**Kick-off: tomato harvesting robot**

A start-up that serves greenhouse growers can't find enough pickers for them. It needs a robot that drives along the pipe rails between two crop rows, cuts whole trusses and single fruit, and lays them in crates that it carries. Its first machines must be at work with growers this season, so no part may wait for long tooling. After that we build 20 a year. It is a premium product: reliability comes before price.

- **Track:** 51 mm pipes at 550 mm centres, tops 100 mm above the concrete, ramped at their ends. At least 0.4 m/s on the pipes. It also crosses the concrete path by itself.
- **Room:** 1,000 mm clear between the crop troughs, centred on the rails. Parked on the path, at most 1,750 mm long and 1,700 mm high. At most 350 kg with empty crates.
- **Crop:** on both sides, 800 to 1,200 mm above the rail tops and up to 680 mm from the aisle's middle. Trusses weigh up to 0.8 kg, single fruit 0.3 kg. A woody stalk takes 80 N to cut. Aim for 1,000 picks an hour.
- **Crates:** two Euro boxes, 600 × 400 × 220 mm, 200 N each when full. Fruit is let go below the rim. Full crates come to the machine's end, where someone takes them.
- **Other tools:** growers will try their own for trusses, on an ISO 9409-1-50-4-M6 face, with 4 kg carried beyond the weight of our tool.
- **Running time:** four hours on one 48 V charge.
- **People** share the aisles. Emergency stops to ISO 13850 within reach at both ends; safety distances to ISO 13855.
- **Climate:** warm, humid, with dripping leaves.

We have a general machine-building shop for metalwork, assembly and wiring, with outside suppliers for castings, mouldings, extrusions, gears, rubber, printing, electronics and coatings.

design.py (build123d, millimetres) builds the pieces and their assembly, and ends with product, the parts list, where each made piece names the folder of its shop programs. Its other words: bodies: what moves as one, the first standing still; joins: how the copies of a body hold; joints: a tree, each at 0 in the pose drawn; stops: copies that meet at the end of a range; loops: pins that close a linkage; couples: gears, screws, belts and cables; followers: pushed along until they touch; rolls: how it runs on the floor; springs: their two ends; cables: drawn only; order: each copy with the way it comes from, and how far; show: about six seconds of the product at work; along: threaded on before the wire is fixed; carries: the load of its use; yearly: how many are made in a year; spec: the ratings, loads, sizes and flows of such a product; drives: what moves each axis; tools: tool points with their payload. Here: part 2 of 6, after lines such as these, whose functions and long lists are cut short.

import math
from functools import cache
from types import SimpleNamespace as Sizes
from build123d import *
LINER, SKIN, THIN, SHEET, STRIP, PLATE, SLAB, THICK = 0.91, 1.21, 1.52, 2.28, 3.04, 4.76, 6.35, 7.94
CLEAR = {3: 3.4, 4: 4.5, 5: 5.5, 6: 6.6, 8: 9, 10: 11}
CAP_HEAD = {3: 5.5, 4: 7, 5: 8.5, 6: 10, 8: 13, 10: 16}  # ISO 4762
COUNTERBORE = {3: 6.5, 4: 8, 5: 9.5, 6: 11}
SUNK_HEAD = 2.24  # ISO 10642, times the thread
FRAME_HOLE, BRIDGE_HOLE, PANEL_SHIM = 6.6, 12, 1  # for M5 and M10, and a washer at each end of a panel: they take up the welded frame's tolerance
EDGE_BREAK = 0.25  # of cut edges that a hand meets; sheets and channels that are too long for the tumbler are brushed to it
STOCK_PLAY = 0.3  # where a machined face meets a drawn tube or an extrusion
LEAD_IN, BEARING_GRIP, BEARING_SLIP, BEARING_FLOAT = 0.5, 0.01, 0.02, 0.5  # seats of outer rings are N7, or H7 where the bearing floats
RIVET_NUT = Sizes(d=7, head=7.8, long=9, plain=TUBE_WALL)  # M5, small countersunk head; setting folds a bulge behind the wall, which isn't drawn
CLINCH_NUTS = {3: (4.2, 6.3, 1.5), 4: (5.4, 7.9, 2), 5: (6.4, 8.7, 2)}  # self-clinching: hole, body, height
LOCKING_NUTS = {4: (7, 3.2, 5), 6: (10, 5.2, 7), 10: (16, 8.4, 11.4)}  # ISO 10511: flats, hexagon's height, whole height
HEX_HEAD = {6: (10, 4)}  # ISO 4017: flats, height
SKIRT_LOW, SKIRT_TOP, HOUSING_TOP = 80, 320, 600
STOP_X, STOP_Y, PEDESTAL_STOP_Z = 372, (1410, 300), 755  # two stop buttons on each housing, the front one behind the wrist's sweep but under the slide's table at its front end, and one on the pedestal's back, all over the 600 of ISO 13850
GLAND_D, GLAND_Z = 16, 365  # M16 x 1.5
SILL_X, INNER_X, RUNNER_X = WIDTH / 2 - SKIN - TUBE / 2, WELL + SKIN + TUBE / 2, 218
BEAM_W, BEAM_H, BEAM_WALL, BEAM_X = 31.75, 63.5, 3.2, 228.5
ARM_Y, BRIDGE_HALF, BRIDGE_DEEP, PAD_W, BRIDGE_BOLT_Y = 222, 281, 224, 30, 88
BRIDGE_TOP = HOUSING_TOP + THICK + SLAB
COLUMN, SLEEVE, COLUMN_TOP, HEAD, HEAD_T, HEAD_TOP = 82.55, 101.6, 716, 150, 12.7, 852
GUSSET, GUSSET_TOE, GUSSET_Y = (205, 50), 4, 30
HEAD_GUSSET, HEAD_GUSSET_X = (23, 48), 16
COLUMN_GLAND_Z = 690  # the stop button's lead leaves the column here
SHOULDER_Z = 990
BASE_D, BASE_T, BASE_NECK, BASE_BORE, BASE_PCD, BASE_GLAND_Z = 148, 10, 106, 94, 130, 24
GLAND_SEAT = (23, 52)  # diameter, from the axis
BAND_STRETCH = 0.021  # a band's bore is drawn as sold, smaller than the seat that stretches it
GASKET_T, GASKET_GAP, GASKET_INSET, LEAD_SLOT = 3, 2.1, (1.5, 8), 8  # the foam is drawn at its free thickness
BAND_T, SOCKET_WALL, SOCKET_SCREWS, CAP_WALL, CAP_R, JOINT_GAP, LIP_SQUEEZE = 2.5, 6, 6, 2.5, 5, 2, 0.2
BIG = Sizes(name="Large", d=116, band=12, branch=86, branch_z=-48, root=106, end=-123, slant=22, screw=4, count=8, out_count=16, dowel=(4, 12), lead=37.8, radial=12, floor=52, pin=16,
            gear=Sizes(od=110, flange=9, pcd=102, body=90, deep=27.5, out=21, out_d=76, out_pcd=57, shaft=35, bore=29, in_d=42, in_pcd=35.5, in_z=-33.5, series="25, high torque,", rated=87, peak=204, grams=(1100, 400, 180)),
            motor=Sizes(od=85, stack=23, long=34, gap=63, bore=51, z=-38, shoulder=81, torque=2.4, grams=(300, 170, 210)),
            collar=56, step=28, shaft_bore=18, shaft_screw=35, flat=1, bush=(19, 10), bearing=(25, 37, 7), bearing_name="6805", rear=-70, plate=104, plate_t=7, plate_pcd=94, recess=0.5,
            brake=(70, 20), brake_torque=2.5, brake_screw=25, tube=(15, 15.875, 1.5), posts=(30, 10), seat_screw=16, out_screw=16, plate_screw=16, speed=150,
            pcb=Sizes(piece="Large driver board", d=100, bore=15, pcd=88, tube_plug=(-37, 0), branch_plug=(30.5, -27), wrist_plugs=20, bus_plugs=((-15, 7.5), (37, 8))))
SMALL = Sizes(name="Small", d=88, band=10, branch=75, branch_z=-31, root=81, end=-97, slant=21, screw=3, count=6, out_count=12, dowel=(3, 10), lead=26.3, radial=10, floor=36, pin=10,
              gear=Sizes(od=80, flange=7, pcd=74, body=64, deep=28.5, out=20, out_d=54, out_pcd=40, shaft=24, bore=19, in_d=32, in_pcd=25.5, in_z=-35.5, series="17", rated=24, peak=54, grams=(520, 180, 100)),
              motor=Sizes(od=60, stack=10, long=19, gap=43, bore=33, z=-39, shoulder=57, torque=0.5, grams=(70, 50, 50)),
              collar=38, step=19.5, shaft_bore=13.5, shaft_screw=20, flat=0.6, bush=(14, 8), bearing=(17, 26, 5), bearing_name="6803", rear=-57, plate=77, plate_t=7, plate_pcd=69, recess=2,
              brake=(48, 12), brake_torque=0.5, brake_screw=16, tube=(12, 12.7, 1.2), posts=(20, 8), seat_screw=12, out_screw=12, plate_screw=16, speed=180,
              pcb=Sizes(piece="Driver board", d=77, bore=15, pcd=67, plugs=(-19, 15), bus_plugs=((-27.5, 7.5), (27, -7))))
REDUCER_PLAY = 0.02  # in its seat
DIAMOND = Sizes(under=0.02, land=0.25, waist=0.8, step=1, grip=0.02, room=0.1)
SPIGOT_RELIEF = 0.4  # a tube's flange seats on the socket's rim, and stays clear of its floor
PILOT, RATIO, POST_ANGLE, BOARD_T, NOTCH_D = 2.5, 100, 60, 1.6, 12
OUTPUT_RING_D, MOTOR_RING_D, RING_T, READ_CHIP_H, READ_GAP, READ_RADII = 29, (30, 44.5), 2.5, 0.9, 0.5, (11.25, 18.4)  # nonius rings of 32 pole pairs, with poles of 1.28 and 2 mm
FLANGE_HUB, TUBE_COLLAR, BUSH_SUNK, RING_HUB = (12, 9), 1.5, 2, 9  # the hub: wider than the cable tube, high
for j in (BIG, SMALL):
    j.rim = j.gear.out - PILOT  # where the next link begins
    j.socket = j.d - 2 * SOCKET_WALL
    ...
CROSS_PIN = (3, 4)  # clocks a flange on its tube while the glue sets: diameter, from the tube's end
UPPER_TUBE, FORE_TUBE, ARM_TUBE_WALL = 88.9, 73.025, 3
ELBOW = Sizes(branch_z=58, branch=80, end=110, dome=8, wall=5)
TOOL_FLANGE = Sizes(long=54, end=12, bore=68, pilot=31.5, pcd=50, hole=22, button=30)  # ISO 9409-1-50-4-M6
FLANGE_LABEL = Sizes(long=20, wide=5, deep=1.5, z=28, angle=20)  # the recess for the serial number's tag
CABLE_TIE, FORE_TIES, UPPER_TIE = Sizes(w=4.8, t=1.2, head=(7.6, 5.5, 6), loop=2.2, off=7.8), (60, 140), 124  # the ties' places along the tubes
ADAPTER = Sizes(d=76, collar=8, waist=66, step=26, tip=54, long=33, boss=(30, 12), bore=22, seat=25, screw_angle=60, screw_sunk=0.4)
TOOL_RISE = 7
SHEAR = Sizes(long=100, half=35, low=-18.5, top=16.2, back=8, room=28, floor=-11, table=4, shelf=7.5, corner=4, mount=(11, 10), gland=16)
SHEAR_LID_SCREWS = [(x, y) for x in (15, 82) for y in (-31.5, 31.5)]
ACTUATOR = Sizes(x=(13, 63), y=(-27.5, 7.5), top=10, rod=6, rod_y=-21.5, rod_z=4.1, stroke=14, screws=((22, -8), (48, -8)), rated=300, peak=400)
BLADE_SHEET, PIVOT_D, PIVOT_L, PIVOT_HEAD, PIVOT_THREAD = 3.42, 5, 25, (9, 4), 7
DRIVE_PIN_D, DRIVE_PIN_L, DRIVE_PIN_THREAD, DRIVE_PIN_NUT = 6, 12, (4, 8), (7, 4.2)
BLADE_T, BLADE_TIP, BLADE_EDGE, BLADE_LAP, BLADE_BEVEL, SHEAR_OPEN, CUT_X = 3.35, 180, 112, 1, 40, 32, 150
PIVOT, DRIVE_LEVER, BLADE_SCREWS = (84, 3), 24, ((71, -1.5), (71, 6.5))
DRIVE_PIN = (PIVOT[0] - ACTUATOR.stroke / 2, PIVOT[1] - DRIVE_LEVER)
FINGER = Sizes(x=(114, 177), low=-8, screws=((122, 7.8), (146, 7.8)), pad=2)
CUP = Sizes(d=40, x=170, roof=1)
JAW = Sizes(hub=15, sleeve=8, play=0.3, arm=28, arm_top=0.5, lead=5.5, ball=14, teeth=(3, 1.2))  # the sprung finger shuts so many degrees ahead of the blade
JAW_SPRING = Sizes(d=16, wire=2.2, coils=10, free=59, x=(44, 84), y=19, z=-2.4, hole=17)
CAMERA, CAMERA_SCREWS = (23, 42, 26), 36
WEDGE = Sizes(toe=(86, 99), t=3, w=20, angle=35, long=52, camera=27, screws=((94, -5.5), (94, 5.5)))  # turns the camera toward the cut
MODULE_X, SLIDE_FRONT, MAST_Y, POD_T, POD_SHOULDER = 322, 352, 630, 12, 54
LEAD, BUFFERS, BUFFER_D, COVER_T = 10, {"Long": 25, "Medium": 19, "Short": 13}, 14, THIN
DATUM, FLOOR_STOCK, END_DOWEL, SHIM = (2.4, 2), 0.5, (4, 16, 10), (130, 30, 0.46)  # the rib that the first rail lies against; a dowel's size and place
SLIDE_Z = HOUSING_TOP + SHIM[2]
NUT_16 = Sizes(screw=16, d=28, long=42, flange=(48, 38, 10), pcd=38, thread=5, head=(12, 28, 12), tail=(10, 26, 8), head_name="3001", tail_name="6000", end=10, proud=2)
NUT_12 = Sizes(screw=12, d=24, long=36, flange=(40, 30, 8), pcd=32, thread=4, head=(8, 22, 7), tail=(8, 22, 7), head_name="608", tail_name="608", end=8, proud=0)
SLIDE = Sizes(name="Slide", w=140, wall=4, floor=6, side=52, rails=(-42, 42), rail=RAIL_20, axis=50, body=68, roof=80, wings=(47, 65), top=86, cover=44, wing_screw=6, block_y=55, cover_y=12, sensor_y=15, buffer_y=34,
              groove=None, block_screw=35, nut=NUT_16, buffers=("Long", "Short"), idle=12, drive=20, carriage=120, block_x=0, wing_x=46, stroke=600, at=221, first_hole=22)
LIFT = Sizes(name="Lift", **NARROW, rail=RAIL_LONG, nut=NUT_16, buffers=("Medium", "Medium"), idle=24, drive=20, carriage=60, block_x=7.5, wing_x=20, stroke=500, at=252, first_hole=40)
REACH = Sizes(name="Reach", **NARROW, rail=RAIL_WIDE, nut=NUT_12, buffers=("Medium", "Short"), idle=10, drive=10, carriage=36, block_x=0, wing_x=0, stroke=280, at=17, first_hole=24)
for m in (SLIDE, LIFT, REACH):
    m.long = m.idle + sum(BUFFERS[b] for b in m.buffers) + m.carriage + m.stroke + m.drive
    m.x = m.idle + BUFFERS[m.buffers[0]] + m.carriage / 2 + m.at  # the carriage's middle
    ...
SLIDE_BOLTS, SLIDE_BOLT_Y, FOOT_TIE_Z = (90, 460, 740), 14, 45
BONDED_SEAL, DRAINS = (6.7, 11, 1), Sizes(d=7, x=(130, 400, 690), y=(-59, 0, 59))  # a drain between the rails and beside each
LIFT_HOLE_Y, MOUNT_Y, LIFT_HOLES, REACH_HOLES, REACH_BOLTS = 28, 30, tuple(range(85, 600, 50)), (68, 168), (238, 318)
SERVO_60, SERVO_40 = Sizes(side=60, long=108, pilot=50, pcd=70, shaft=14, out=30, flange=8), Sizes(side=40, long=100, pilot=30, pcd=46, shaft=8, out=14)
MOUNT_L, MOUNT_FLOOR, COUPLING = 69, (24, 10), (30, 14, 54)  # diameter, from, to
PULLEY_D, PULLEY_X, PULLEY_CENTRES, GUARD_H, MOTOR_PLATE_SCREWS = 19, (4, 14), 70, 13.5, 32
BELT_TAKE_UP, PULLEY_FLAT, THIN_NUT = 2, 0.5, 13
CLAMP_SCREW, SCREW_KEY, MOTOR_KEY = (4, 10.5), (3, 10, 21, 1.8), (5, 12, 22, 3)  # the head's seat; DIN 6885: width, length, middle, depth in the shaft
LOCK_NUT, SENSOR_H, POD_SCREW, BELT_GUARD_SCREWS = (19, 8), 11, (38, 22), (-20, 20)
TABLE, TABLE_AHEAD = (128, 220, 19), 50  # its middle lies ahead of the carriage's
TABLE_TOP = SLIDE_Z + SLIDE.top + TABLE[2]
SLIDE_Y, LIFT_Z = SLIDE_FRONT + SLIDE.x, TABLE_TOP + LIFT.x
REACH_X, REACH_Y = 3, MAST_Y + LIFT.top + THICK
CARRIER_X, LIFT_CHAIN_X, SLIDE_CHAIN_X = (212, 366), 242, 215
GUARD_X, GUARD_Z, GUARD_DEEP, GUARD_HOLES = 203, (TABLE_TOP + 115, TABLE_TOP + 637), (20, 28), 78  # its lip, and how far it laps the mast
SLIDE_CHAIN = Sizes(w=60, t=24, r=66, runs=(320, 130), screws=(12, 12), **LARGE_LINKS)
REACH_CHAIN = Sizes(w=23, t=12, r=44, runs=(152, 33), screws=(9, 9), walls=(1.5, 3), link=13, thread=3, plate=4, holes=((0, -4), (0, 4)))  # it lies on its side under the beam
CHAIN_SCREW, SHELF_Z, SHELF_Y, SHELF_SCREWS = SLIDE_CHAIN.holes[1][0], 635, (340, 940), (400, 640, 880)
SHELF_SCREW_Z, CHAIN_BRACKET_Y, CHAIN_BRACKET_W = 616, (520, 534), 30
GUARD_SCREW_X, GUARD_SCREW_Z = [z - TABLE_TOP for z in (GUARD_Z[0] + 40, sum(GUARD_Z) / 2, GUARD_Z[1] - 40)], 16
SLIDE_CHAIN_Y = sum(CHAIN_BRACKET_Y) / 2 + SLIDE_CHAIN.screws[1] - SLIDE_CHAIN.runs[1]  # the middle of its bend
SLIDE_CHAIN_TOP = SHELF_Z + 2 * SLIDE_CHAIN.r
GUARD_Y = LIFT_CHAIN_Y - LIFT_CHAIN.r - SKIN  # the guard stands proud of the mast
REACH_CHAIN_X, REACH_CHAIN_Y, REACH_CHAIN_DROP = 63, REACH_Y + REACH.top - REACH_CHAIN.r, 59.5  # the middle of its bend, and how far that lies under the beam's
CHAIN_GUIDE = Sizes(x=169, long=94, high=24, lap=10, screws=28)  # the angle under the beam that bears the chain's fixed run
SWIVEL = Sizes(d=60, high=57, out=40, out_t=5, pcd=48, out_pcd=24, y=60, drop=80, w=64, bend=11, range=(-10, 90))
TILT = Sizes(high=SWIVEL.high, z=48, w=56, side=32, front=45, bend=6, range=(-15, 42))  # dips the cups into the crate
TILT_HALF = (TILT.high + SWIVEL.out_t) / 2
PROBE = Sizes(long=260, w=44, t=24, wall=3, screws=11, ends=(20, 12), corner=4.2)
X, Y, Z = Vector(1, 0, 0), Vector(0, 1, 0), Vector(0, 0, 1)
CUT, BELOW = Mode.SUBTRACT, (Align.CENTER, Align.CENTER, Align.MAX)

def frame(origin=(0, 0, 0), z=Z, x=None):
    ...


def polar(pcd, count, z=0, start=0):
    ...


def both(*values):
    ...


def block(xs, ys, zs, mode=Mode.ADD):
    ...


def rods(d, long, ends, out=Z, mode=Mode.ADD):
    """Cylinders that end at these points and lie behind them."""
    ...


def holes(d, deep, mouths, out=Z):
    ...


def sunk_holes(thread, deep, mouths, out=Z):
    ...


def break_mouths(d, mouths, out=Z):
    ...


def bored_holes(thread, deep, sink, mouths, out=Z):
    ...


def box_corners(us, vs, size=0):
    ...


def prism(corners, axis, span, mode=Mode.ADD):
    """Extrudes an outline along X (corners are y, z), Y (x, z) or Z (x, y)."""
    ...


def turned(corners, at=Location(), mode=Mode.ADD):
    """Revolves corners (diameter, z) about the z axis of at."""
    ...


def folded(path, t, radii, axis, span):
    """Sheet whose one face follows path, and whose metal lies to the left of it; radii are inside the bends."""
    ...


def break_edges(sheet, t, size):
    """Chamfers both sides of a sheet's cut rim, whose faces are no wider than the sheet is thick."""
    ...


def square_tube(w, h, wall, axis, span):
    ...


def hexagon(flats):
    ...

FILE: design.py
def make_bridge_pad():
    with BuildPart() as pad:
        prism(box_corners((BRIDGE_HALF - PAD_W, BRIDGE_HALF), both(BRIDGE_DEEP / 2), 5), Z, (0, THICK))
        holes(BRIDGE_HOLE, THICK, [(INNER_X, y, THICK) for y in both(BRIDGE_BOLT_Y)])
    return pad.part


def gusset(long, high, t):
    prism([(0, 0), (long, 0), (long, GUSSET_TOE), (GUSSET_TOE, high), (0, high)], Z, both(t / 2))


def make_bridge_gusset():
    with BuildPart() as plate:
        gusset(*GUSSET, SLAB)
    return plate.part


def make_head_gusset():
    with BuildPart() as plate:
        gusset(*HEAD_GUSSET, SLAB)
    return plate.part


def make_column():
    with BuildPart() as column:
        square_tube(COLUMN, COLUMN, BEAM_WALL, Z, (BRIDGE_TOP, COLUMN_TOP))
        holes(8, BEAM_WALL, [(-COLUMN / 2, 0, COLUMN_GLAND_Z)], -X)  # M8 gland
    return column.part


def make_collar():
    with BuildPart() as collar:
        prism(box_corners(both(SLEEVE / 2), both(SLEEVE / 2), PLATE + 0.9), Z, (0, PLATE))
        holes(50, PLATE, [(0, 0, PLATE)])
    return collar.part


def make_sleeve():
    with BuildPart() as sleeve:
        square_tube(SLEEVE, SLEEVE, PLATE, Z, (COLUMN_TOP + PLATE, HEAD_TOP - HEAD_T))
        holes(22, PLATE, [(0, SLEEVE / 2, PEDESTAL_STOP_Z)], Y)  # the stop button, M22 x 1.5
    return sleeve.part


def make_head_plate():
    with BuildPart() as head:
        prism(box_corners(both(HEAD / 2), both(HEAD / 2), 6), Z, (-HEAD_T, 0))
        holes(8, HEAD_T, polar(BASE_PCD, 4, 0, 45))
        holes(6, HEAD_T, polar(BASE_PCD, 2, 0, 30))  # dowels
    return head.part


# ---- Arm joints. A socket takes the next joint's output flange: its rim is z = 0 and it reaches toward +z
def radials(j, d, at=Location()):
    return [at * frame(p, Vector(p[0], p[1], 0)) for p in polar(d, SOCKET_SCREWS, j.band / 2, 30)]


def screw_seat(j):
    return j.d - 2 * BAND_T - 0.6


def socket(j, at=Location()):
    turned([(0, 0), (j.socket + 2 * LEAD_IN, 0), (j.socket, LEAD_IN), (j.socket, j.band), (0, j.band)], at, CUT)
    turned(box_corners((j.d - 2 * BAND_T, j.d + 2), (0, j.band)), at, CUT)  # the band lies here
    head, clear = SUNK_HEAD * j.screw, CLEAR[j.screw]
    for place in radials(j, screw_seat(j), at):
        turned([(0, 0.32), (head + 0.64, 0.32), (clear, (clear - head) / 2), (clear, -SOCKET_WALL), (0, -SOCKET_WALL)], place, CUT)


def spigot_holes(j, at=Location()):
    with Locations(*radials(j, j.socket, at)):
        Cylinder(j.screw / 2, j.radial - 1, align=BELOW, mode=CUT)


def branch_frame(j):
    return frame((j.branch, 0, j.branch_z), -X, Z)


def slant(j):
    """The face between housing and cap; its z looks into the cap."""
    a = math.radians(j.slant)
    return Plane((-j.motor.shoulder / 2 - 1, 0, j.rear), x_dir=(math.cos(a), 0, -math.sin(a)), z_dir=(-math.sin(a), 0, -math.cos(a)))


def tee(barrel, branch, at, blend):
    """A barrel with a branch that flows out of it."""
    with BuildPart(mode=Mode.PRIVATE) as body:
        turned(barrel)
        turned(branch, at)
        fillet(body.edges().filter_by(lambda e: e.geom_type not in (GeomType.LINE, GeomType.CIRCLE)), blend)
    return body.part


@cache
def housing_skin(j_name, stock=0):
    j = BIG if j_name == BIG.name else SMALL
    return tee([(0, j.rim - JOINT_GAP + stock), (j.d, j.rim - JOINT_GAP + stock), (j.d, j.end), (0, j.end)],
               [(0, -stock), (j.d, -stock), (j.d, j.band + 3, 30), (j.root, j.band + 26, 30), (j.root, j.branch), (0, j.branch)], branch_frame(j), 4)


def branch_room(j):
    """What the core leaves free in the branch."""
    return [(0, -8), (j.socket - 6, -8), (j.socket - 6, j.band + 8), (j.root - 10, j.band + 24), (j.root - 10, j.branch - 8), (0, j.branch - 8)]


@cache
def housing_room(j_name):
    j = BIG if j_name == BIG.name else SMALL
    with BuildPart(mode=Mode.PRIVATE) as room:
        turned(branch_room(j), branch_frame(j))
        block((-j.d, j.floor), both(j.d), (j.rear - 2, j.d), CUT)  # the wall round reducer and motor
        fillet(room.faces().filter_by(Axis.X).filter_by(lambda f: abs(f.center().X - j.floor) < 0.01).edges().filter_by(GeomType.CIRCLE), 3)
        turned([(0, -4), (j.d, -4, 2), (j.d, j.d), (0, j.d)], mode=CUT)  # the wall round the reducer's recess
        turned([(0, j.rear - 2), (j.d - 8, j.rear - 2), (j.d - 8, j.end - 8), (0, j.end - 8)])
    return room.part


def reducer_dowel(j, z=0):
    return polar(j.gear.pcd, 1, z, 180)


def joint_housing(j):
    g, m, top, seat = j.gear, j.motor, j.rim - JOINT_GAP, j.gear.body + REDUCER_PLAY
    with BuildPart() as housing:
        add(housing_skin(j.name))
        split(bisect_by=slant(j), keep=Keep.BOTTOM)
        add(housing_room(j.name), mode=CUT)
        turned([(0, top), (g.od + 0.6, top), (g.od + 0.6, 0), (seat, 0, -LEAD_IN), (seat, -g.deep - 2), (m.od + 0.05, -g.deep - 2), (m.od + 0.05, m.z - m.stack),
                (m.shoulder, m.z - m.stack), (m.shoulder, j.rear), (j.plate + 1, j.rear), (j.plate + 1, j.rear - 3), (0, j.rear - 3)], mode=CUT)  # reducer, stator, rear plate
        socket(j, branch_frame(j))
        holes(j.screw, 3 * j.screw, polar(g.pcd, j.count, 0, 180 / j.count))
        holes(j.dowel[0] + DIAMOND.step, j.dowel[1] / 2 + 2 * DIAMOND.room, reducer_dowel(j))
        holes(j.screw, 3.5 * j.screw, polar(j.plate_pcd, 4, j.rear, 45), -Z)
    return housing.part


def joint_cap(j):
    with BuildPart() as cap:
        turned([(0, j.end), (j.d, j.end, CAP_R), (j.d, j.rear + 15), (j.d - 2 * CAP_WALL, j.rear + 15), (j.d - 2 * CAP_WALL, j.end + CAP_WALL, CAP_R - CAP_WALL), (0, j.end + CAP_WALL)])
        split(bisect_by=slant(j).offset(GASKET_GAP), keep=Keep.TOP)
        rods(10, j.cap_seat - j.end - 1, polar(j.pcb.pcd, 3, j.cap_seat, POST_ANGLE))
        sunk_holes(3, j.cap_seat - j.end, polar(j.pcb.pcd, 3, j.end, POST_ANGLE), -Z)
    return cap.part


def gasket_frame(j):
    return Location(slant(j)) * Pos((j.motor.shoulder / 2 + 1) / math.cos(math.radians(j.slant)), 0, 0)


def cap_gasket(j):
    with BuildPart() as gasket:
        with BuildSketch():
            for inset, mode in zip(GASKET_INSET, (Mode.ADD, CUT)):
                Ellipse((j.d - inset) / 2 / math.cos(math.radians(j.slant)), (j.d - inset) / 2, mode=mode)
        extrude(amount=GASKET_T)
    return gasket.part


def hub_screw(j, long=0):
    """Where the set screw that holds the cable tube ends, between two of the flange's screws."""
    return Rot(0, 0, 180 / j.out_count) * frame((j.tube[0] / 2 + long, 0, j.band + FLANGE_HUB[1] - 4), X)


def output_flange(j):
    g, bore, (wider, high) = j.gear, j.tube[0] + 0.02, FLANGE_HUB
    hub, top = j.tube[0] + wider, j.band + high
    with BuildPart() as flange:
        turned([(bore, PILOT, -LEAD_IN), (g.out_d + 0.02, PILOT), (g.out_d + 0.02, 0, -LEAD_IN), (j.socket - 0.06, 0, -LEAD_IN), (j.socket - 0.06, j.band, -LEAD_IN), (hub, j.band), (hub, top, -LEAD_IN),
                (bore, top, -LEAD_IN)])
        holes(CLEAR[j.screw], j.band, polar(g.out_pcd, j.out_count, j.band))
        spigot_holes(j)
        with Locations(hub_screw(j, wider / 2)):
            Cylinder(3 / 2, wider / 2 + 1, align=BELOW, mode=CUT)
    return flange.part


def rotor_shaft(j):
    g, (front, back), journal, seat = j.gear, j.rotor, j.bearing[0], j.shaft_end + BUSH_SUNK + j.bush[1]
    with BuildPart() as shaft:
        turned([(j.shaft_bore, g.in_z), (g.in_d + 0.02, g.in_z), (g.in_d + 0.02, g.in_z + 4, -LEAD_IN), (j.collar, g.in_z + 4, -LEAD_IN), (j.collar, front), (j.motor.bore - 0.04, front),
                (j.motor.bore - 0.04, back, -LEAD_IN), (j.step, back), (j.step, j.rear + 2), (journal + 0.01, j.rear + 2), (journal + 0.01, j.shaft_end, -0.3),
                (j.bush[0], j.shaft_end, -0.3), (j.bush[0], seat), (j.shaft_bore, seat)])
        for s in (-1, 1):  # drive the brake's disc
            block((s * (journal / 2 - j.flat), s * journal), both(journal), (j.shaft_end, j.brake_z), CUT)
        holes(CLEAR[3], g.in_z - back, polar(g.in_pcd, 4, back), -Z)
    return shaft.part


def brake_screws(j, z):
    return polar(j.brake[0] - 7, 3, z)


def lead_slot(j):
    """The motor's lead is laid in from the rim, with its plug on."""
    return box_corners(both(LEAD_SLOT / 2), (j.lead - 3, j.plate / 2 + 12), 3.3)


def rear_plate(j):
    _, seat, wide = j.bearing
    front, seat, wide, pilot = j.rear + 2, seat + BEARING_SLIP, wide + BEARING_FLOAT, j.motor.shoulder - 0.1
    with BuildPart() as plate:
        turned([(seat, front, -LEAD_IN), (pilot, front, -LEAD_IN), (pilot, j.rear), (j.plate, j.rear), (j.plate, j.plate_back, -LEAD_IN),
                (j.brake[0] + 0.1, j.plate_back), (j.brake[0] + 0.1, j.brake_z), (j.bearing[1] - 3, j.brake_z), (j.bearing[1] - 3, front - wide), (seat, front - wide)])
        holes(CLEAR[j.screw], j.plate_t, polar(j.plate_pcd, 4, j.plate_back, 45), -Z)
        holes(3, j.plate_t + 2, polar(j.pcb.pcd, 3, j.plate_back, POST_ANGLE) + brake_screws(j, j.plate_back), -Z)
        holes(NOTCH_D, j.plate_t, [(j.plate / 2 - 1, 0, j.plate_back)], -Z)  # the cable passes to the branch
        prism(lead_slot(j), Z, (j.plate_back, front), CUT)
    return plate.part


def cable_tube(j):
    """Ground to run in the rotor shaft's bush, and to slide in the flange's hub while the read gap is set; the output's magnet ring lies against its collar, and comes out with it."""
    (d, collar, wall), front, ring = j.tube, j.hub, j.rings + RING_T
    with BuildPart() as tube:
        turned([(collar - 2 * wall, j.rings), (d, j.rings), (d, ring), (collar, ring), (collar, ring + TUBE_COLLAR), (d, ring + TUBE_COLLAR), (d, front), (collar - 2 * wall, front)])
    return tube.part


def driver_board(j):
    with BuildPart() as board:
        turned(box_corners((j.pcb.bore, j.pcb.d), (0, BOARD_T)))
        holes(3.2, BOARD_T, polar(j.pcb.pcd, 3, BOARD_T, POST_ANGLE))
        holes(NOTCH_D, BOARD_T, [(j.pcb.d / 2 - 1, 0, BOARD_T)])
    return board.part


def seal_band(j):
    """The band of a turning gap: its lip runs on the housing's end face."""
    bore, root, tip = (j.d - 2 * BAND_T) * (1 - BAND_STRETCH), j.d - 2 * BAND_T, -JOINT_GAP - LIP_SQUEEZE
    with BuildPart() as band:
        turned([(bore, j.band), (j.d, j.band), (j.d, 0), (root + 1.8, 0), (j.d - 0.4, tip + 0.4), (j.d - 1.2, tip), (root + 0.2, -0.4), (root + 0.2, 0), (bore, 0)])
    return band.part


# ---- Arm links
J1_Z = SHOULDER_Z + BIG.branch_z
BASE_H = J1_Z - BIG.rim - HEAD_TOP


def make_arm_base():
    with BuildPart() as base:
        turned([(BASE_BORE, 0, -LEAD_IN), (BASE_D, 0, -LEAD_IN), (BASE_D, BASE_T, -1), (BASE_NECK, BASE_T, 2), (BASE_NECK, BASE_T + 22), (BIG.d, BASE_H - BIG.band - 4), (BIG.d, BASE_H), (BASE_BORE, BASE_H)])
        socket(BIG, frame((0, 0, BASE_H), -Z, X))
        holes(CLEAR[8], BASE_T, polar(BASE_PCD, 4, BASE_T, 45))
        holes(6, BASE_T, polar(BASE_PCD, 2, BASE_T, 30))  # dowels
        holes(GLAND_D, 12, [(BASE_NECK / 2, 0, BASE_GLAND_Z)], X)
        holes(GLAND_SEAT[0], 10, [(GLAND_SEAT[1] + 10, 0, BASE_GLAND_Z)], X)
    return base.part


def pin_side(j):
    return X if j is BIG else Y


def tube_flange(j, tube, flare):
    (straight, long), spigot = flare, j.band - SPIGOT_RELIEF
    with BuildPart() as flange:
        turned([(tube - 2 * ARM_TUBE_WALL, -spigot), (j.socket - 0.06, -spigot, -LEAD_IN), (j.socket - 0.06, 0), (j.d, 0), (j.d, straight, 6), (tube + 4, long - 4, 6), (tube + 4, long, -LEAD_IN),
                (tube + STOCK_PLAY, long, -LEAD_IN), (tube + STOCK_PLAY, 0), (tube - 2 * ARM_TUBE_WALL, 0)])
        spigot_holes(j, frame(z=-Z, x=X))
        holes(CROSS_PIN[0], j.d / 2, [pin_side(j) * j.d / 2 + Z * CROSS_PIN[1]], pin_side(j))
    return flange.part


def arm_tube(j, d, long):
    with BuildPart() as tube:
        turned(box_corners((d - 2 * ARM_TUBE_WALL, d), (0, long)))
        holes(CROSS_PIN[0], d / 2, [pin_side(j) * d / 2 + Z * z for z in (CROSS_PIN[1], long - CROSS_PIN[1])], pin_side(j))
    return tube.part


ELBOW_BRANCH = frame((ELBOW.branch, 0, ELBOW.branch_z), -X, Z)


@cache
def elbow_skin(stock=0):
    e = ELBOW
    return tee([(0, -stock), (BIG.d, -stock), (BIG.d, e.end, 8), (0, e.end + e.dome)], [(0, -stock), (SMALL.d, -stock), (SMALL.d, SMALL.band + 3, 20), (SMALL.d - 10, SMALL.band + 20, 20), (SMALL.d - 10, e.branch), (0, e.branch)], ELBOW_BRANCH, 3)


@cache
def elbow_room():
    e = ELBOW
    with BuildPart(mode=Mode.PRIVATE) as room:
        turned([(0, -8), (BIG.socket - 6, -8), (BIG.socket - 6, BIG.band + 6), (BIG.d - 2 * e.wall, BIG.band + 14), (BIG.d - 2 * e.wall, e.end - e.wall, 4), (0, e.end - e.wall + e.dome)])
        turned([(0, -8), (SMALL.socket - 8, -8), (SMALL.socket - 8, e.branch), (0, e.branch)], ELBOW_BRANCH)
    return room.part


def make_elbow():
    with BuildPart() as elbow:
        add(elbow_skin())
        add(elbow_room(), mode=CUT)
        socket(BIG)
        socket(SMALL, ELBOW_BRANCH)
    return elbow.part


def make_tool_flange():
    t = TOOL_FLANGE
    with BuildPart() as flange:
        turned([(t.bore, 0), (SMALL.d, 0), (SMALL.d, t.long, -2), (t.pilot, t.long, -LEAD_IN), (t.pilot, t.long - 6), (t.hole, t.long - 6), (t.hole, t.long - t.end), (t.bore, t.long - t.end)])
        socket(SMALL)
        holes(6, t.end, polar(t.pcd, 4, t.long))
        holes(6, t.end, polar(t.pcd, 1, t.long, 45))  # dowel
        holes(12, 12, [(SMALL.d / 2, 0, t.button)], X)  # hand-guiding button, M12 x 0.75
        label = FLANGE_LABEL
        with BuildSketch(Plane(Rot(0, 0, -label.angle) * frame((0, -SMALL.d / 2, label.z), Y, Z))):
            SlotOverall(label.long, label.wide)
        extrude(amount=label.deep, mode=CUT)
    return flange.part


def make_cable_tie(d):
    """Round a link and the two cables that lie along it."""
    k, r = CABLE_TIE, d / 2
    turn = math.acos((r - k.loop) / (r + k.off))
    with BuildPart() as tie:
        for grow, mode in ((k.t, Mode.ADD), (0, CUT)):
            big, small = [(-radius * math.cos(turn) - x, radius * math.sin(turn)) for radius, x in ((r + grow, 0), (k.loop + grow, r + k.off))]
            with BuildSketch():
                Circle(r + grow)
                with Locations((-r - k.off, 0)):
                    Circle(k.loop + grow)
                Polygon(big, small, (small[0], -small[1]), (big[0], -big[1]), align=None)
            extrude(amount=k.w / 2, both=True, mode=mode)
        block((r + k.t / 2, r + k.head[1]), both(k.head[2] / 2), both(k.head[0] / 2))
    return tie.part


def shear_screws(z):
    return [(TOOL_RISE + SHEAR.mount[1], y, z) for y in both(SHEAR.mount[0])]


def adapter_screws(d):
    """Three screws from the side hold the finished tool on the plate's boss."""
    a = ADAPTER
    return [frame(p, Vector(p[0], p[1], 0)) for p in polar(d, 3, a.collar + a.boss[1] / 2, a.screw_angle)]


def make_adapter_plate():
    a, t = ADAPTER, TOOL_FLANGE
    boss, top = a.boss[0] - 0.04, a.collar + a.boss[1]
    with BuildPart() as plate:
        turned([(0, -4), (t.pilot - 0.04, -4, -LEAD_IN), (t.pilot - 0.04, 0), (a.d, 0, -LEAD_IN), (a.d, a.collar, -1), (boss, a.collar), (boss, top, -LEAD_IN), (0, top)])
        sunk_holes(6, a.collar, polar(t.pcd, 4, a.collar))
        holes(6, a.collar, polar(t.pcd, 1, a.collar, 45))  # dowel
        with Locations(*adapter_screws(a.boss[0])):
            Cylinder(4 / 2, 10, align=BELOW, mode=CUT)
    return plate.part


def make_tool_adapter():
    a, head = ADAPTER, SUNK_HEAD * 4
    floor = a.collar + a.boss[1] + 0.5
    with BuildPart() as adapter:
        turned([(a.boss[0], a.collar, -LEAD_IN), (a.waist, a.collar, -LEAD_IN), (a.waist, a.step), (a.tip, a.long), (a.bore, a.long), (a.bore, floor), (a.boss[0], floor)])
        bored_holes(4, a.long - a.collar, a.seat - a.collar, shear_screws(a.collar), -Z)
        for place in adapter_screws(a.waist - 2 * a.screw_sunk):
            turned([(0, a.screw_sunk), (head + 2 * a.screw_sunk, a.screw_sunk), (CLEAR[4], (CLEAR[4] - head) / 2), (CLEAR[4], -a.waist / 3), (0, -a.waist / 3)], place, CUT)
    return adapter.part


# ---- Shears
def shear_pockets():
    """Name, outline and floor of each room, from the top down."""
    s, (table, rib) = SHEAR, ((66, 76), (-5, 10))
    front, block_x = s.long + 12, (JAW_SPRING.x[0] - 8, 64)
    rooms = (("room under the lid", (s.back, front), both(s.room), s.shelf), ("blades' room", (block_x[1], front), both(s.room), s.table),
             ("actuator's well", (s.back, table[0]), (-s.room, ACTUATOR.y[1] + 0.5), s.floor), ("cable's room", (s.back, block_x[0]), (-10, s.room), s.floor),
             ("rod's way", (50, front), (-s.room, rib[0]), s.floor), ("jaw's room", (table[1], front), both(s.room), s.floor), ("spring's way", (block_x[1], front), (rib[1], s.room), s.floor))
    return [(name, box_corners(xs, ys, s.corner), floor) for name, xs, ys, floor in rooms]


def make_shear_body():
    s, k = SHEAR, JAW_SPRING
    with BuildPart() as body:
        prism(box_corners((0, s.long), both(s.half), 2), Z, (s.low, s.top))
        for _, corners, floor in shear_pockets():
            prism(corners, Z, (floor, s.top), CUT)
        holes(k.hole, 26, [(k.x[0] + 26, k.y, k.z)], X)  # guides the jaw's spring
        holes(3, 10, [(*p, s.top) for p in SHEAR_LID_SCREWS] + [(*p, s.table) for p in BLADE_SCREWS])
        holes(PIVOT_D, s.floor - s.low, [(*PIVOT, s.floor)])
        holes(COUNTERBORE[5], PIVOT_HEAD[1], [(*PIVOT, s.low)], -Z)
        sunk_holes(3, s.floor - s.low, [(*p, s.low) for p in ACTUATOR.screws], -Z)
        holes(4, s.back, [(0, y, s.mount[1]) for y in both(s.mount[0])], -X)  # it is screwed on from behind
        holes(8, s.half - s.room, [(s.gland, s.half, -2)], Y)  # M8 gland
        holes(3, s.half - s.room, [(x, -s.half, z) for x, z in WEDGE.screws], -Y)
    return body.part


def make_shear_lid():
    with BuildPart() as lid:
        prism(box_corners((0, SHEAR.long), both(SHEAR.half), 2), Z, (0, SHEET))
        holes(CLEAR[3], SHEET, [(*p, SHEET) for p in SHEAR_LID_SCREWS])
        holes(10, SHEET, [(*PIVOT, SHEET)])  # the pivot's end
        holes(CLINCH_NUTS[3][0], SHEET, [(*p, SHEET) for p in WEDGE.screws])
    return lid.part


def ramp(along):
    """A place on the wedge's slope; its x looks down toward the cut."""
    return Pos(WEDGE.toe[0], 0, WEDGE.t) * Rot(0, WEDGE.angle, 0) * Pos(-along, 0, 0)


def make_camera_wedge():
    w, top = WEDGE, ramp(WEDGE.long).position
    with BuildPart() as wedge:
        prism([(w.toe[1], 0), (w.toe[1], w.t, 1), (w.toe[0], w.t), (top.X, top.Z, 1), (top.X, 0)], Y, both(w.w / 2))
        holes(CLEAR[3], w.t, [(*p, w.t) for p in w.screws])
        with Locations(*[ramp(w.camera + u) for u in both(CAMERA_SCREWS / 2)]):
            Cylinder(2.3 / 2, 8, align=BELOW, mode=CUT)
    return wedge.part


def blade_edge(side):
    """Cutting edge of the blade on that side, where it meets the other blade."""
    return [(BLADE_EDGE, -side * BLADE_LAP), (BLADE_TIP, -side * BLADE_LAP)]


def blade_bevel(side):
    run, edge = BLADE_T / math.tan(math.radians(BLADE_BEVEL)), -side * BLADE_LAP
    prism([(edge, 0), (edge + side * run, side * BLADE_T), (edge, side * BLADE_T)], X, (BLADE_EDGE, BLADE_TIP), CUT)


def blade_outline(side):
    (heel, edge), (tip, _) = blade_edge(side)
    point = [(tip, edge), (tip, side * 5, 1), (152, side * 12.5, 20)]
    x, y = DRIVE_PIN
    if side < 0:
        return point + [(heel - 2, -12.5, 4), (97, -6, 4), (66.5, -6, 2), (66.5, 11, 2), (92, 11, 2), (heel - 6, edge, 3)]
    return point + [(x - 5, 12.5, 6), (x - 5, y - 5, 4.5), (x + 5, y - 5, 4.5), (x + 19, edge, 6)]


def blade_blank(side, stock=0):
    """The blade's shearing face is z = 0, and its metal lies toward side; stock is left for grinding."""
    span = sorted((-side * stock, side * BLADE_T))
    prism(blade_outline(side), Z, span)
    holes(PIVOT_D - 4 * stock, BLADE_SHEET, [(*PIVOT, span[1])])
    if side > 0:
        holes(DRIVE_PIN_THREAD[0], BLADE_SHEET, [(*DRIVE_PIN, span[1])])
    else:
        holes(CLEAR[3], BLADE_SHEET, [(x, -y, span[1]) for x, y in FINGER.screws])


def make_fixed_blade():
    with BuildPart() as blade:
        blade_blank(-1)
        blade_bevel(-1)
        sunk_holes(3, BLADE_T, [(*p, 0) for p in BLADE_SCREWS])
    return blade.part


def make_moving_blade():
    with BuildPart() as blade:
        blade_blank(1)
        blade_bevel(1)
    return blade.part


def cup_seat():
    """The fruit's stalk goes up between the two halves, which pinch it."""
    with Locations((CUP.x, 0, CUP.roof - CUP.d / 2)):
        Sphere(CUP.d / 2, rotation=(90, 0, 0), mode=CUT)

def fixed_finger(cup):
    """Its pad stands level with the fixed blade's edge."""
    f, face = FINGER, BLADE_LAP - FINGER.pad
    with BuildPart() as part:
        prism([(f.x[0], face), (f.x[1], face), (f.x[1], -6.5), (152, -12.5, 20), (f.x[0], -12.5, 2)], Z, (f.low, SHEAR.table))
        if cup:
            cup_seat()
        holes(2.3, 9, [(x, -y, SHEAR.table) for x, y in f.screws])
    return part.part


def moving_finger(cup):
    """It turns on the blades' pivot. A spring shuts it, and the drive pin lifts it open behind the blade."""
    f, j, k, (x, y) = FINGER, JAW, JAW_SPRING, PIVOT
    low, top, (pitch, deep) = SHEAR.floor + j.play, SHEAR.table - j.play, j.teeth
    ball = k.x[1] + math.sqrt((j.ball / 2) ** 2 - (k.d / 2 - k.wire) ** 2)
    lifted = Pos(x, y, 0) * Rot(0, 0, math.degrees(math.atan2(DRIVE_PIN[1] - y, DRIVE_PIN[0] - x)) + j.lead)
    arm = [(0, DRIVE_PIN_D / 2), (j.arm, DRIVE_PIN_D / 2), (j.arm, 9, 2), (0, 17)]
    with BuildPart() as part:
        prism([(x + 1, -4), (98, -4, 6), (f.x[0], BLADE_LAP), (f.x[1], BLADE_LAP), (f.x[1], 6.5), (152, 13.5, 20), (104, 13.5, 8), (ball + 3, k.y + 5), (ball, k.y + 5), (ball, 11), (x + 1, 9)], Z, (f.low, top))
        rods(j.hub, top - low, [(x, y, top)])
        prism([(*tuple(spot(lifted, u, v, 0))[:2], *rest) for u, v, *rest in arm], Z, (low, j.arm_top))
        with Locations((ball, k.y, k.z)):  # sits in the spring's end
            Sphere(j.ball / 2)
        holes(j.sleeve + j.play, top - low, [(x, y, top)])
        if cup:
            cup_seat()
        else:
            for z in (f.low + 1 + pitch * n for n in range(3)):  # its ridges bite the stalk
                prism([(BLADE_LAP, z), (BLADE_LAP + deep, z + pitch / 2), (BLADE_LAP, z + pitch - 0.5)], X, (f.x[0] + 2, f.x[1]), CUT)
    return part.part


def make_finger_pad():
    with BuildPart() as pad:
        prism(box_corners((FINGER.x[0] + 2, FINGER.x[1]), (FINGER.low + 1, SHEAR.table - 1), 1), Z, (0, FINGER.pad))
    return pad.part


def make_cup_pad():
    with BuildPart() as pad:
        prism(box_corners((FINGER.x[0] + 2, FINGER.x[1]), (FINGER.low + 1, SHEAR.table - JAW.play), 1), Z, (0, FINGER.pad))
        holes(CUP.d, FINGER.pad, [(CUP.x, CUP.roof - CUP.d / 2, FINGER.pad)])
    return pad.part


# ---- Linear modules
def channel_section(m, stock=0):
    """With stock it is the section as extruded, whose floor and datum rib are then milled."""
    half, inner, floor = m.w / 2, m.inner, m.floor + stock
    side = [(half, 0, 1), (half, m.side, 1), (inner, m.side, 1), (inner, floor, stock)]
    groove = [(-m.groove[0] / 2, 0), (-m.groove[0] / 2, m.groove[1], 0.5), (m.groove[0] / 2, m.groove[1], 0.5), (m.groove[0] / 2, 0)] if m.groove else []
    rib = [(m.datum + DATUM[0], floor), (m.datum + DATUM[0], m.floor + DATUM[1]), (m.datum - stock / 2, m.floor + DATUM[1]), (m.datum - stock / 2, floor)] if stock else []
    return groove + side + rib + [(-y, *rest) for y, *rest in side[::-1]]


def datum_span(m):
    return m.idle + 1, m.long - m.drive - 1


def end_screws(m, z):
    return [(x, y, z) for x in (m.idle / 2, m.long - m.drive / 2) for y in both(m.block_y)]


def end_screw(m):
    return 3 if m is REACH else 5 if m is SLIDE else 6


def channel(m, edge=EDGE_BREAK):
    with BuildPart() as part:
        prism(channel_section(m), X, (0, m.long))
        if edge:
            chamfer(part.faces().filter_by(Axis.X).edges(), edge)
        block(datum_span(m), (m.datum, m.datum + DATUM[0]), (m.floor, m.floor + DATUM[1]))
        holes(END_DOWEL[0], m.floor, [(*p, m.floor) for p in m.dowels])
        holes(m.rail.screw, m.rail.tapped, [(*p, m.floor) for p in m.rail_screws])
        holes(3, m.floor, [(x, y, m.floor) for x in m.sensors for y in ([m.sensor_y] if m is SLIDE else both(m.sensor_y))])
        sunk_holes(end_screw(m), m.floor, end_screws(m, 0), -Z)
        if m is SLIDE:
            holes(CLEAR[6], m.floor, [(x, y, m.floor) for x in SLIDE_BOLTS for y in both(SLIDE_BOLT_Y)])
            holes(DRAINS.d, m.floor, [(x, y, m.floor) for x in DRAINS.x for y in DRAINS.y])
            holes(4, m.w, [(y - SLIDE_FRONT, m.w / 2, SHELF_SCREW_Z - SLIDE_Z) for y in SHELF_SCREWS], Y)
        elif m is LIFT:
            rows = [(x, y, 0) for x in LIFT_HOLES for y in both(LIFT_HOLE_Y)]
            holes(CLEAR[4], m.floor, rows, -Z)
            break_mouths(CLEAR[4], rows, -Z)  # the mast's back lies open to the hand
            break_mouths(END_DOWEL[0], [(*p, 0) for p in m.dowels], -Z)
            holes(3, m.w, [(x, m.w / 2, GUARD_SCREW_Z) for x in GUARD_SCREW_X], Y)
            for s in (-1, 1):  # both walls are tied to the foot
                sunk_holes(5, m.wall, [(m.idle / 2, s * m.w / 2, FOOT_TIE_Z)], Y * s)
        else:
            sunk_holes(4, m.floor, [(x, y, m.floor) for x in REACH_HOLES + REACH_BOLTS for y in both(MOUNT_Y)])
            for s in (-1, 1):  # the chain guide
                holes(3, 9, [(CHAIN_GUIDE.x - REACH_X + x, s * m.w / 2, m.floor / 2) for x in both(CHAIN_GUIDE.screws)], Y * s)
    return part.part


def end_dowel(m, long):
    return long / 2, END_DOWEL[2], m.floor


def end_block(m, long):
    wide = m.inner - STOCK_PLAY
    side = [(wide, m.floor, -1), (wide, m.side), (m.cover + 2, m.roof)]
    prism(side + [(-y, *rest) for y, *rest in side[::-1]], X, (0, long))
    holes(end_screw(m), 4 * end_screw(m), [(long / 2, y, m.floor) for y in both(m.block_y)], -Z)
    holes(3, 11, [(long / 2, y, m.roof) for y in both(m.cover_y)])
    holes(END_DOWEL[0], END_DOWEL[1] - m.floor + 2, [end_dowel(m, long)], -Z)


def idle_block(m):
    _, seat, wide = m.nut.tail
    with BuildPart() as end:
        end_block(m, m.idle)
        holes(seat + BEARING_SLIP, wide + BEARING_FLOAT, [(m.idle, 0, m.axis)], X)
        holes(seat - 8, m.idle, [(m.idle, 0, m.axis)], X)
        if m is SLIDE:
            holes(4, m.idle, [(0, y, POD_SCREW[1]) for y in both(POD_SCREW[0])], -X)
        if m is LIFT:
            holes(6, 17, [(0, y, z) for y, z in foot_screws()], -X)
            for s in (-1, 1):
                holes(5, 12, [(m.idle / 2, s * (m.inner - STOCK_PLAY), FOOT_TIE_Z)], Y * s)
    return end.part


def foot_screws():
    return [(y, z) for y in both(22) for z in (17, 58)]


def motor_screws(m, x):
    return [(x, u, m.axis + v) for u, v, _ in polar(SERVO_60.pcd, 4, 0, 45)]


def drive_block(m):
    _, seat, wide = m.nut.head
    with BuildPart() as end:
        end_block(m, m.drive)
        holes(seat - BEARING_GRIP, wide - m.nut.proud, [(m.drive, 0, m.axis)], X)
        holes(seat - 4, m.drive, [(m.drive, 0, m.axis)], X)
        if m is REACH:
            holes(4, m.drive, [(m.drive, y, m.axis) for y in both(MOTOR_PLATE_SCREWS)], X)
            holes(3, m.drive, [(m.drive, y, m.axis) for y in BELT_GUARD_SCREWS], X)
        else:
            holes(5, m.drive, motor_screws(m, m.drive), X)
    return end.part


def nut_screws(m, x):
    return [(x, u * m.nut.pcd / 2 * math.cos(math.pi / 6), m.axis + v * m.nut.pcd / 4) for u in (-1, 1) for v in (-1, 1)]


def nut_seat(m):
    return m.nut.long - m.nut.flange[2] + 1


def block_seat(m):
    return m.deck + m.block_screw - m.rail.deep + 1


def carriage(m):
    (near, far), half = m.wings, m.carriage / 2
    with BuildPart() as part:
        side = [(far, m.deck), (far, m.top), (near, m.top), (near, m.body)]
        prism(side + [(-y, z) for y, z in side[::-1]], X, both(half))
        holes(m.nut.d + 0.02, nut_seat(m), [(-half, 0, m.axis)], -X)
        holes(m.nut.screw + 4, m.carriage, [(-half, 0, m.axis)], -X)
        holes(m.nut.thread, 3 * m.nut.thread, nut_screws(m, -half), -X)
        bored_holes(m.rail.thread, m.top - m.deck, m.top - block_seat(m), [(*p, m.top) for p in m.block_holes])
        holes(m.wing_screw, 3 * m.wing_screw, [(*p, m.top) for p in m.wing_holes])
    return part.part


def cover_screw_places(m, z):
    return [(x, y, z) for x in (m.idle / 2, m.long - m.drive / 2) for y in both(m.cover_y)]


def cover_strip(m, edge=EDGE_BREAK):
    with BuildPart() as strip:
        prism(box_corners((0, m.long), both(m.cover), 1), Z, (0, COVER_T))
        break_edges(strip, COVER_T, edge)
        holes(CLEAR[3], COVER_T, cover_screw_places(m, COVER_T))
    return strip.part


def make_motor_mount():
    s = SERVO_60
    with BuildPart() as mount:
        prism(box_corners(both(s.side / 2), both(s.side / 2), 3), Z, (0, MOUNT_L))
        holes(NUT_16.head[1] + BEARING_SLIP, NUT_16.proud, [(0, 0, 0)], -Z)  # centres on the screw's bearing, and clamps it
        turned([(0, 0), (MOUNT_FLOOR[0], 0), MOUNT_FLOOR, (COUPLING[0] + 6, MOUNT_FLOOR[1]), (COUPLING[0] + 6, MOUNT_L - 4), (s.pilot + 0.02, MOUNT_L - 4), (s.pilot + 0.02, MOUNT_L, -LEAD_IN), (s.pilot + 2, MOUNT_L), (0, MOUNT_L)], mode=CUT)
        holes(CLEAR[5], MOUNT_L, polar(s.pcd, 4, MOUNT_L, 45))
        for z in (COUPLING[1] + 6, COUPLING[2] - 6):  # a key reaches the coupling
            holes(8, s.side / 2, [(s.side / 2, CLAMP_SCREW[1], z)], X)
    return mount.part


def make_pod():
    half, top = SLIDE.w / 2, SLIDE.top - 1
    side = [(half, 0), (half, POD_SHOULDER, 6), (SLIDE.cover + 1, top, 6)]
    with BuildPart() as pod:
        prism(side + [(-y, *rest) for y, *rest in side[::-1]], X, (-POD_T, 0))
        fillet(pod.faces().sort_by(Axis.X)[0].edges().filter_by(lambda e: e.center().Z > 1), 2)
        prism(box_corners(both(24), (26, 58), 3), X, (-POD_T, 0.8 - POD_T), CUT)  # the rating plate's recess
        prism(box_corners(both(28), (8, 72), 4), X, (3 - POD_T, 0), CUT)
        bored_holes(4, POD_T, 5, [(-POD_T, y, POD_SCREW[1]) for y in both(POD_SCREW[0])], -X)
    return pod.part


def make_slide_shim():
    with BuildPart() as shim:
        prism(box_corners(both(SHIM[0] / 2), both(SHIM[1] / 2), 3), Z, (0, SHIM[2]))
        holes(CLEAR[6], SHIM[2], [(x, 0, SHIM[2]) for x in both(SLIDE_BOLT_Y)])
    return shim.part


def make_table():
    w, long, t = TABLE
    with BuildPart() as table:
        prism(box_corners(both(w / 2), [y - TABLE_AHEAD for y in both(long / 2)], 3), Z, (0, t))
        bored_holes(6, t, 7, [(y, x, t) for x, y in SLIDE.wing_holes])
        bored_holes(6, t, 7, [(x, MAST_Y - SLIDE_Y + y, 0) for x, y in foot_screws()], -Z)
        for s in (-1, 1):  # chain bracket
            holes(4, 12, [(s * w / 2, y - SLIDE_Y, t / 2) for y in CHAIN_BRACKET_Y], X * s)
    return table.part


def make_chain_bracket():
    side = MODULE_X - TABLE[0] / 2
    with BuildPart() as bracket:
        folded([(side, TABLE_TOP - TABLE[2]), (side, SLIDE_CHAIN_TOP + PLATE), (SLIDE_CHAIN_X - SLIDE_CHAIN.w / 2, SLIDE_CHAIN_TOP + PLATE)], PLATE, 7.5, Y, both(CHAIN_BRACKET_W / 2))
        holes(CLEAR[4], PLATE, [(side, y - sum(CHAIN_BRACKET_Y) / 2, TABLE_TOP - TABLE[2] / 2) for y in CHAIN_BRACKET_Y], X)
        holes(CLEAR[4], PLATE, [(SLIDE_CHAIN_X + x, 0, SLIDE_CHAIN_TOP + PLATE) for x in both(CHAIN_SCREW)])
    return bracket.part


def shelf_chain_y():
    return SLIDE_CHAIN_Y + SLIDE_CHAIN.runs[0] - SLIDE_CHAIN.screws[0]


def make_chain_shelf(edge=EDGE_BREAK):
    side, middle = MODULE_X - SLIDE.w / 2, sum(SHELF_Y) / 2
    with BuildPart() as shelf:
        folded([(side, HOUSING_TOP + 7), (side, SHELF_Z), (SLIDE_CHAIN_X - SLIDE_CHAIN.w / 2, SHELF_Z)], THIN, 2, Y, [y - middle for y in SHELF_Y])
        break_edges(shelf, THIN, edge)
        holes(CLEAR[4], THIN, [(side, y - middle, SHELF_SCREW_Z) for y in SHELF_SCREWS], X)
        holes(CLEAR[4], THIN, [(SLIDE_CHAIN_X + x, y, SHELF_Z) for x in both(CHAIN_SCREW) for y in both(shelf_chain_y() - middle)])
    return shelf.part


def make_chain_guard(edge=EDGE_BREAK):
    side, middle = MODULE_X - LIFT.w / 2, sum(GUARD_Z) / 2
    with BuildPart() as guard:
        folded([(GUARD_X, GUARD_DEEP[0]), (GUARD_X, 0), (side, 0), (side, MAST_Y - GUARD_Y + GUARD_DEEP[1])], SKIN, 2, Z, [z - middle for z in GUARD_Z])
        break_edges(guard, SKIN, edge)
        holes(CLEAR[3], SKIN, [(side, MAST_Y - GUARD_Y + GUARD_SCREW_Z, TABLE_TOP + x - middle) for x in GUARD_SCREW_X], X)
        holes(CLEAR[4], SKIN, [(LIFT_CHAIN_X + x, 0, z) for x in both(CHAIN_SCREW) for z in both(middle - GUARD_Z[0] - GUARD_HOLES)], -Y)
    return guard.part


def reach_chain_screws(moving):
    """From the robot's middle."""
    return [REACH_CHAIN_X + y for _, y, _ in chain_screws(REACH_CHAIN, moving)]


def make_chain_guide():
    """Its origin lies on the lower edge of the beam's back. It has the chain's holes at both ends, and so serves either picker."""
    g, back = CHAIN_GUIDE, REACH_CHAIN_Y - REACH_CHAIN.r - THIN - REACH_Y
    with BuildPart() as guide:
        folded([(g.lap, 0), (back, 0), (back, -g.high)], THIN, 2, X, both(g.long / 2))
        holes(CLEAR[3], THIN, [(x, REACH.floor / 2, 0) for x in both(g.screws)])
        holes(CLEAR[3], THIN, [(x, back, REACH.w / 2 - REACH_CHAIN_DROP) for u in reach_chain_screws(False) for x in both(u - g.x)], -Y)
    return guide.part


def make_carriage_plate():
    with BuildPart() as plate:
        prism(box_corners(CARRIER_X, both(REACH.w / 2), 4), Z, (0, THICK))
        holes(4, THICK, [(REACH_X + x, y, THICK) for x in REACH_BOLTS for y in both(MOUNT_Y)])
        sunk_holes(5, THICK, [(MODULE_X + y, x, THICK) for x, y in LIFT.wing_holes])
        sunk_holes(4, THICK, [(LIFT_CHAIN_X + x, 0, THICK) for x in both(CHAIN_SCREW)])
    return plate.part


def make_motor_plate():
    with BuildPart() as plate:
        prism(box_corners((-REACH.inner, PULLEY_CENTRES + 24), both(24), 5), Z, (0, STRIP))
        holes(NUT_12.head[1] - 4, STRIP, [(0, 0, STRIP)])
        holes(CLEAR[4], STRIP, [(x, 0, STRIP) for x in both(MOTOR_PLATE_SCREWS)])
        holes(CLEAR[3], STRIP, [(x, 0, STRIP) for x in BELT_GUARD_SCREWS])
        with BuildSketch(), Locations((PULLEY_CENTRES, 0)):  # the motor slides to tension the belt
            SlotCenterToCenter(BELT_TAKE_UP, SERVO_40.pilot + 0.3)
            with Locations(*polar(SERVO_40.pcd, 4, 0, 45)):
                SlotCenterToCenter(BELT_TAKE_UP, CLEAR[4])
        extrude(amount=STRIP, mode=CUT)
    return plate.part


def make_belt_guard():
    span = (-REACH.inner, PULLEY_CENTRES + 24)
    with BuildPart() as guard:
        prism(box_corners(span, both(24), 5), Z, (0, GUARD_H))
        prism(box_corners((span[0] + 2, span[1] - 2), both(22), 3), Z, (0, GUARD_H - 1.8), CUT)
        rods(10, GUARD_H, [(x, 0, GUARD_H) for x in BELT_GUARD_SCREWS])
        sunk_holes(3, GUARD_H, [(x, 0, GUARD_H) for x in BELT_GUARD_SCREWS])
    return guard.part


def make_swivel_bracket():
    s = SWIVEL
    with BuildPart() as bracket:
        folded([(0, REACH.w / 2), (0, -s.drop - SLAB), (s.y + s.d / 2 + 4, -s.drop - SLAB)], SLAB, s.bend, X, both(s.w / 2))
        holes(CLEAR[5], SLAB, [(0, 0, z) for z in both(REACH.wing_y)], -Y)
        holes(CLEAR[4], SLAB, [(u, s.y + v, z) for u, v, z in polar(s.pcd, 4, -s.drop, 45)])
        holes(CLEAR[3], SLAB, [(x, 0, -REACH_CHAIN_DROP) for u in reach_chain_screws(True) for x in both(u - REACH_X - REACH.x)], -Y)
    return bracket.part


def tilt_screws(pcd, y, z=0):
    return [(u, y, z + v) for u, v, _ in polar(pcd, 4, 0, 45)]


def make_tilt_bracket():
    back = -TILT_HALF - PLATE
    with BuildPart() as bracket:
        folded([(back, TILT.z + TILT.w / 2), (back, 0), (SWIVEL.out / 2, 0)], PLATE, TILT.bend, X, both(TILT.w / 2))
        holes(CLEAR[4], PLATE, polar(SWIVEL.out_pcd, 4, PLATE, 45))
        holes(CLEAR[4], PLATE, tilt_screws(SWIVEL.pcd, back, TILT.z), -Y)
    return bracket.part


def make_arm_bracket():
    side = TILT_HALF + PLATE
    with BuildPart() as bracket:
        folded([(TILT.front, -PROBE.w / 2), (TILT.front, side), (-TILT.side / 2, side)], PLATE, TILT.bend, Z, both(TILT.side / 2))
        holes(CLEAR[4], PLATE, tilt_screws(SWIVEL.out_pcd, side), Y)
        holes(CLEAR[5], PLATE, [(TILT.front, y, 0) for y in both(PROBE.screws)], X)
    return bracket.part


def picking_arm_pocket():
    return box_corners((TILT.front + PROBE.ends[0], PROBE.long - PROBE.ends[1]), both(PROBE.w / 2 - PROBE.wall), PROBE.corner)


def make_picking_arm():
    p = PROBE
    with BuildPart() as arm:
        prism(box_corners((TILT.front, p.long), both(p.w / 2), 1), Z, both(p.t / 2))
        prism(picking_arm_pocket(), Z, (p.wall - p.t / 2, p.t / 2), CUT)
        holes(5, 16, [(TILT.front, y, 0) for y in both(p.screws)], -X)
        holes(CLEAR[4], p.ends[1], [(p.long, y, 0) for y in both(SHEAR.mount[0])], X)
    return arm.part


# ---- Standard fasteners: the origin is the face that bears on the work
def key_socket(flats, top, deep):
    prism(hexagon(flats), Z, (top - deep, top), CUT)


@cache
def make_screw(kind, d, long):
    shank = [(0, -long), (d, -long, -0.12 * d)]
    flats = {3: 2, 4: 2.5, 5: 3, 6: 4}.get(d)
    with BuildPart() as screw:
        if kind == "Cap":
            turned(shank + [(d, 0), (CAP_HEAD[d], 0), (CAP_HEAD[d], d, -0.08 * d), (0, d)])
            key_socket({3: 2.5, 4: 3, 5: 4, 6: 5, 8: 6, 10: 8}[d], d, 0.55 * d)
        elif kind == "Sunk":
            turned(shank + [(d, (1 - SUNK_HEAD) * d / 2), (SUNK_HEAD * d, 0), (0, 0)])
            key_socket(flats, 0, 0.4 * d)
        elif kind == "Button":
            turned(shank + [(d, 0), (1.9 * d, 0), (1.9 * d, 0.08 * d), (1.3 * d, 0.55 * d, 0.5 * d), (0, 0.55 * d)])
            key_socket(flats, 0.55 * d, 0.35 * d)
        elif kind == "Hex":
            turned(shank + [(d, 0), (0, 0)])
            prism(hexagon(HEX_HEAD[d][0]), Z, (0, HEX_HEAD[d][1]))
        elif kind == "Set":
            turned(shank + [(d, 0), (0, 0)])
            key_socket(d / 2, 0, 0.39 * long)
        else:
            turned([(0, -long), (0.6, -long), (d, 2.3 - long), (d, 0), (5.5, 0), (5.5, 2.4, 1), (0, 2.4)])
            block(both(1.5), both(0.4), (1, 2.4), CUT)
    return screw.part


def make_nut(d, flats, high):
    with BuildPart() as nut:
        prism(hexagon(flats), Z, (0, high))
        holes(d, high, [(0, 0, high)])
    return nut.part


def make_locking_nut(d):
    flats, body, high = LOCKING_NUTS[d]
    with BuildPart() as nut:
        prism(hexagon(flats), Z, (0, body))
        turned([(0, body), (0.94 * flats, body), (0.8 * flats, high), (0, high)])
        holes(d, high, [(0, 0, high)])
    return nut.part


def make_clinch_nut(d):
    shank, body, high = CLINCH_NUTS[d]
    with BuildPart() as nut:
        turned([(d, -0.9), (shank, -0.9), (shank, 0), (body, 0), (body, high), (d, high)])
    return nut.part


def make_rivet_nut():
    n = RIVET_NUT
    with BuildPart() as nut:
        turned([(5.6, 0), (n.head, 0), (n.d, (n.d - n.head) / 2), (n.d, -n.long, -0.3), (5, -n.long), (5, -n.plain), (5.6, -n.plain)])
    return nut.part


def make_pin(d, long):
    with BuildPart() as pin:
        turned([(0, 0), (d, 0, -0.1 * d), (d, long, -0.1 * d), (0, long)])
    return pin.part
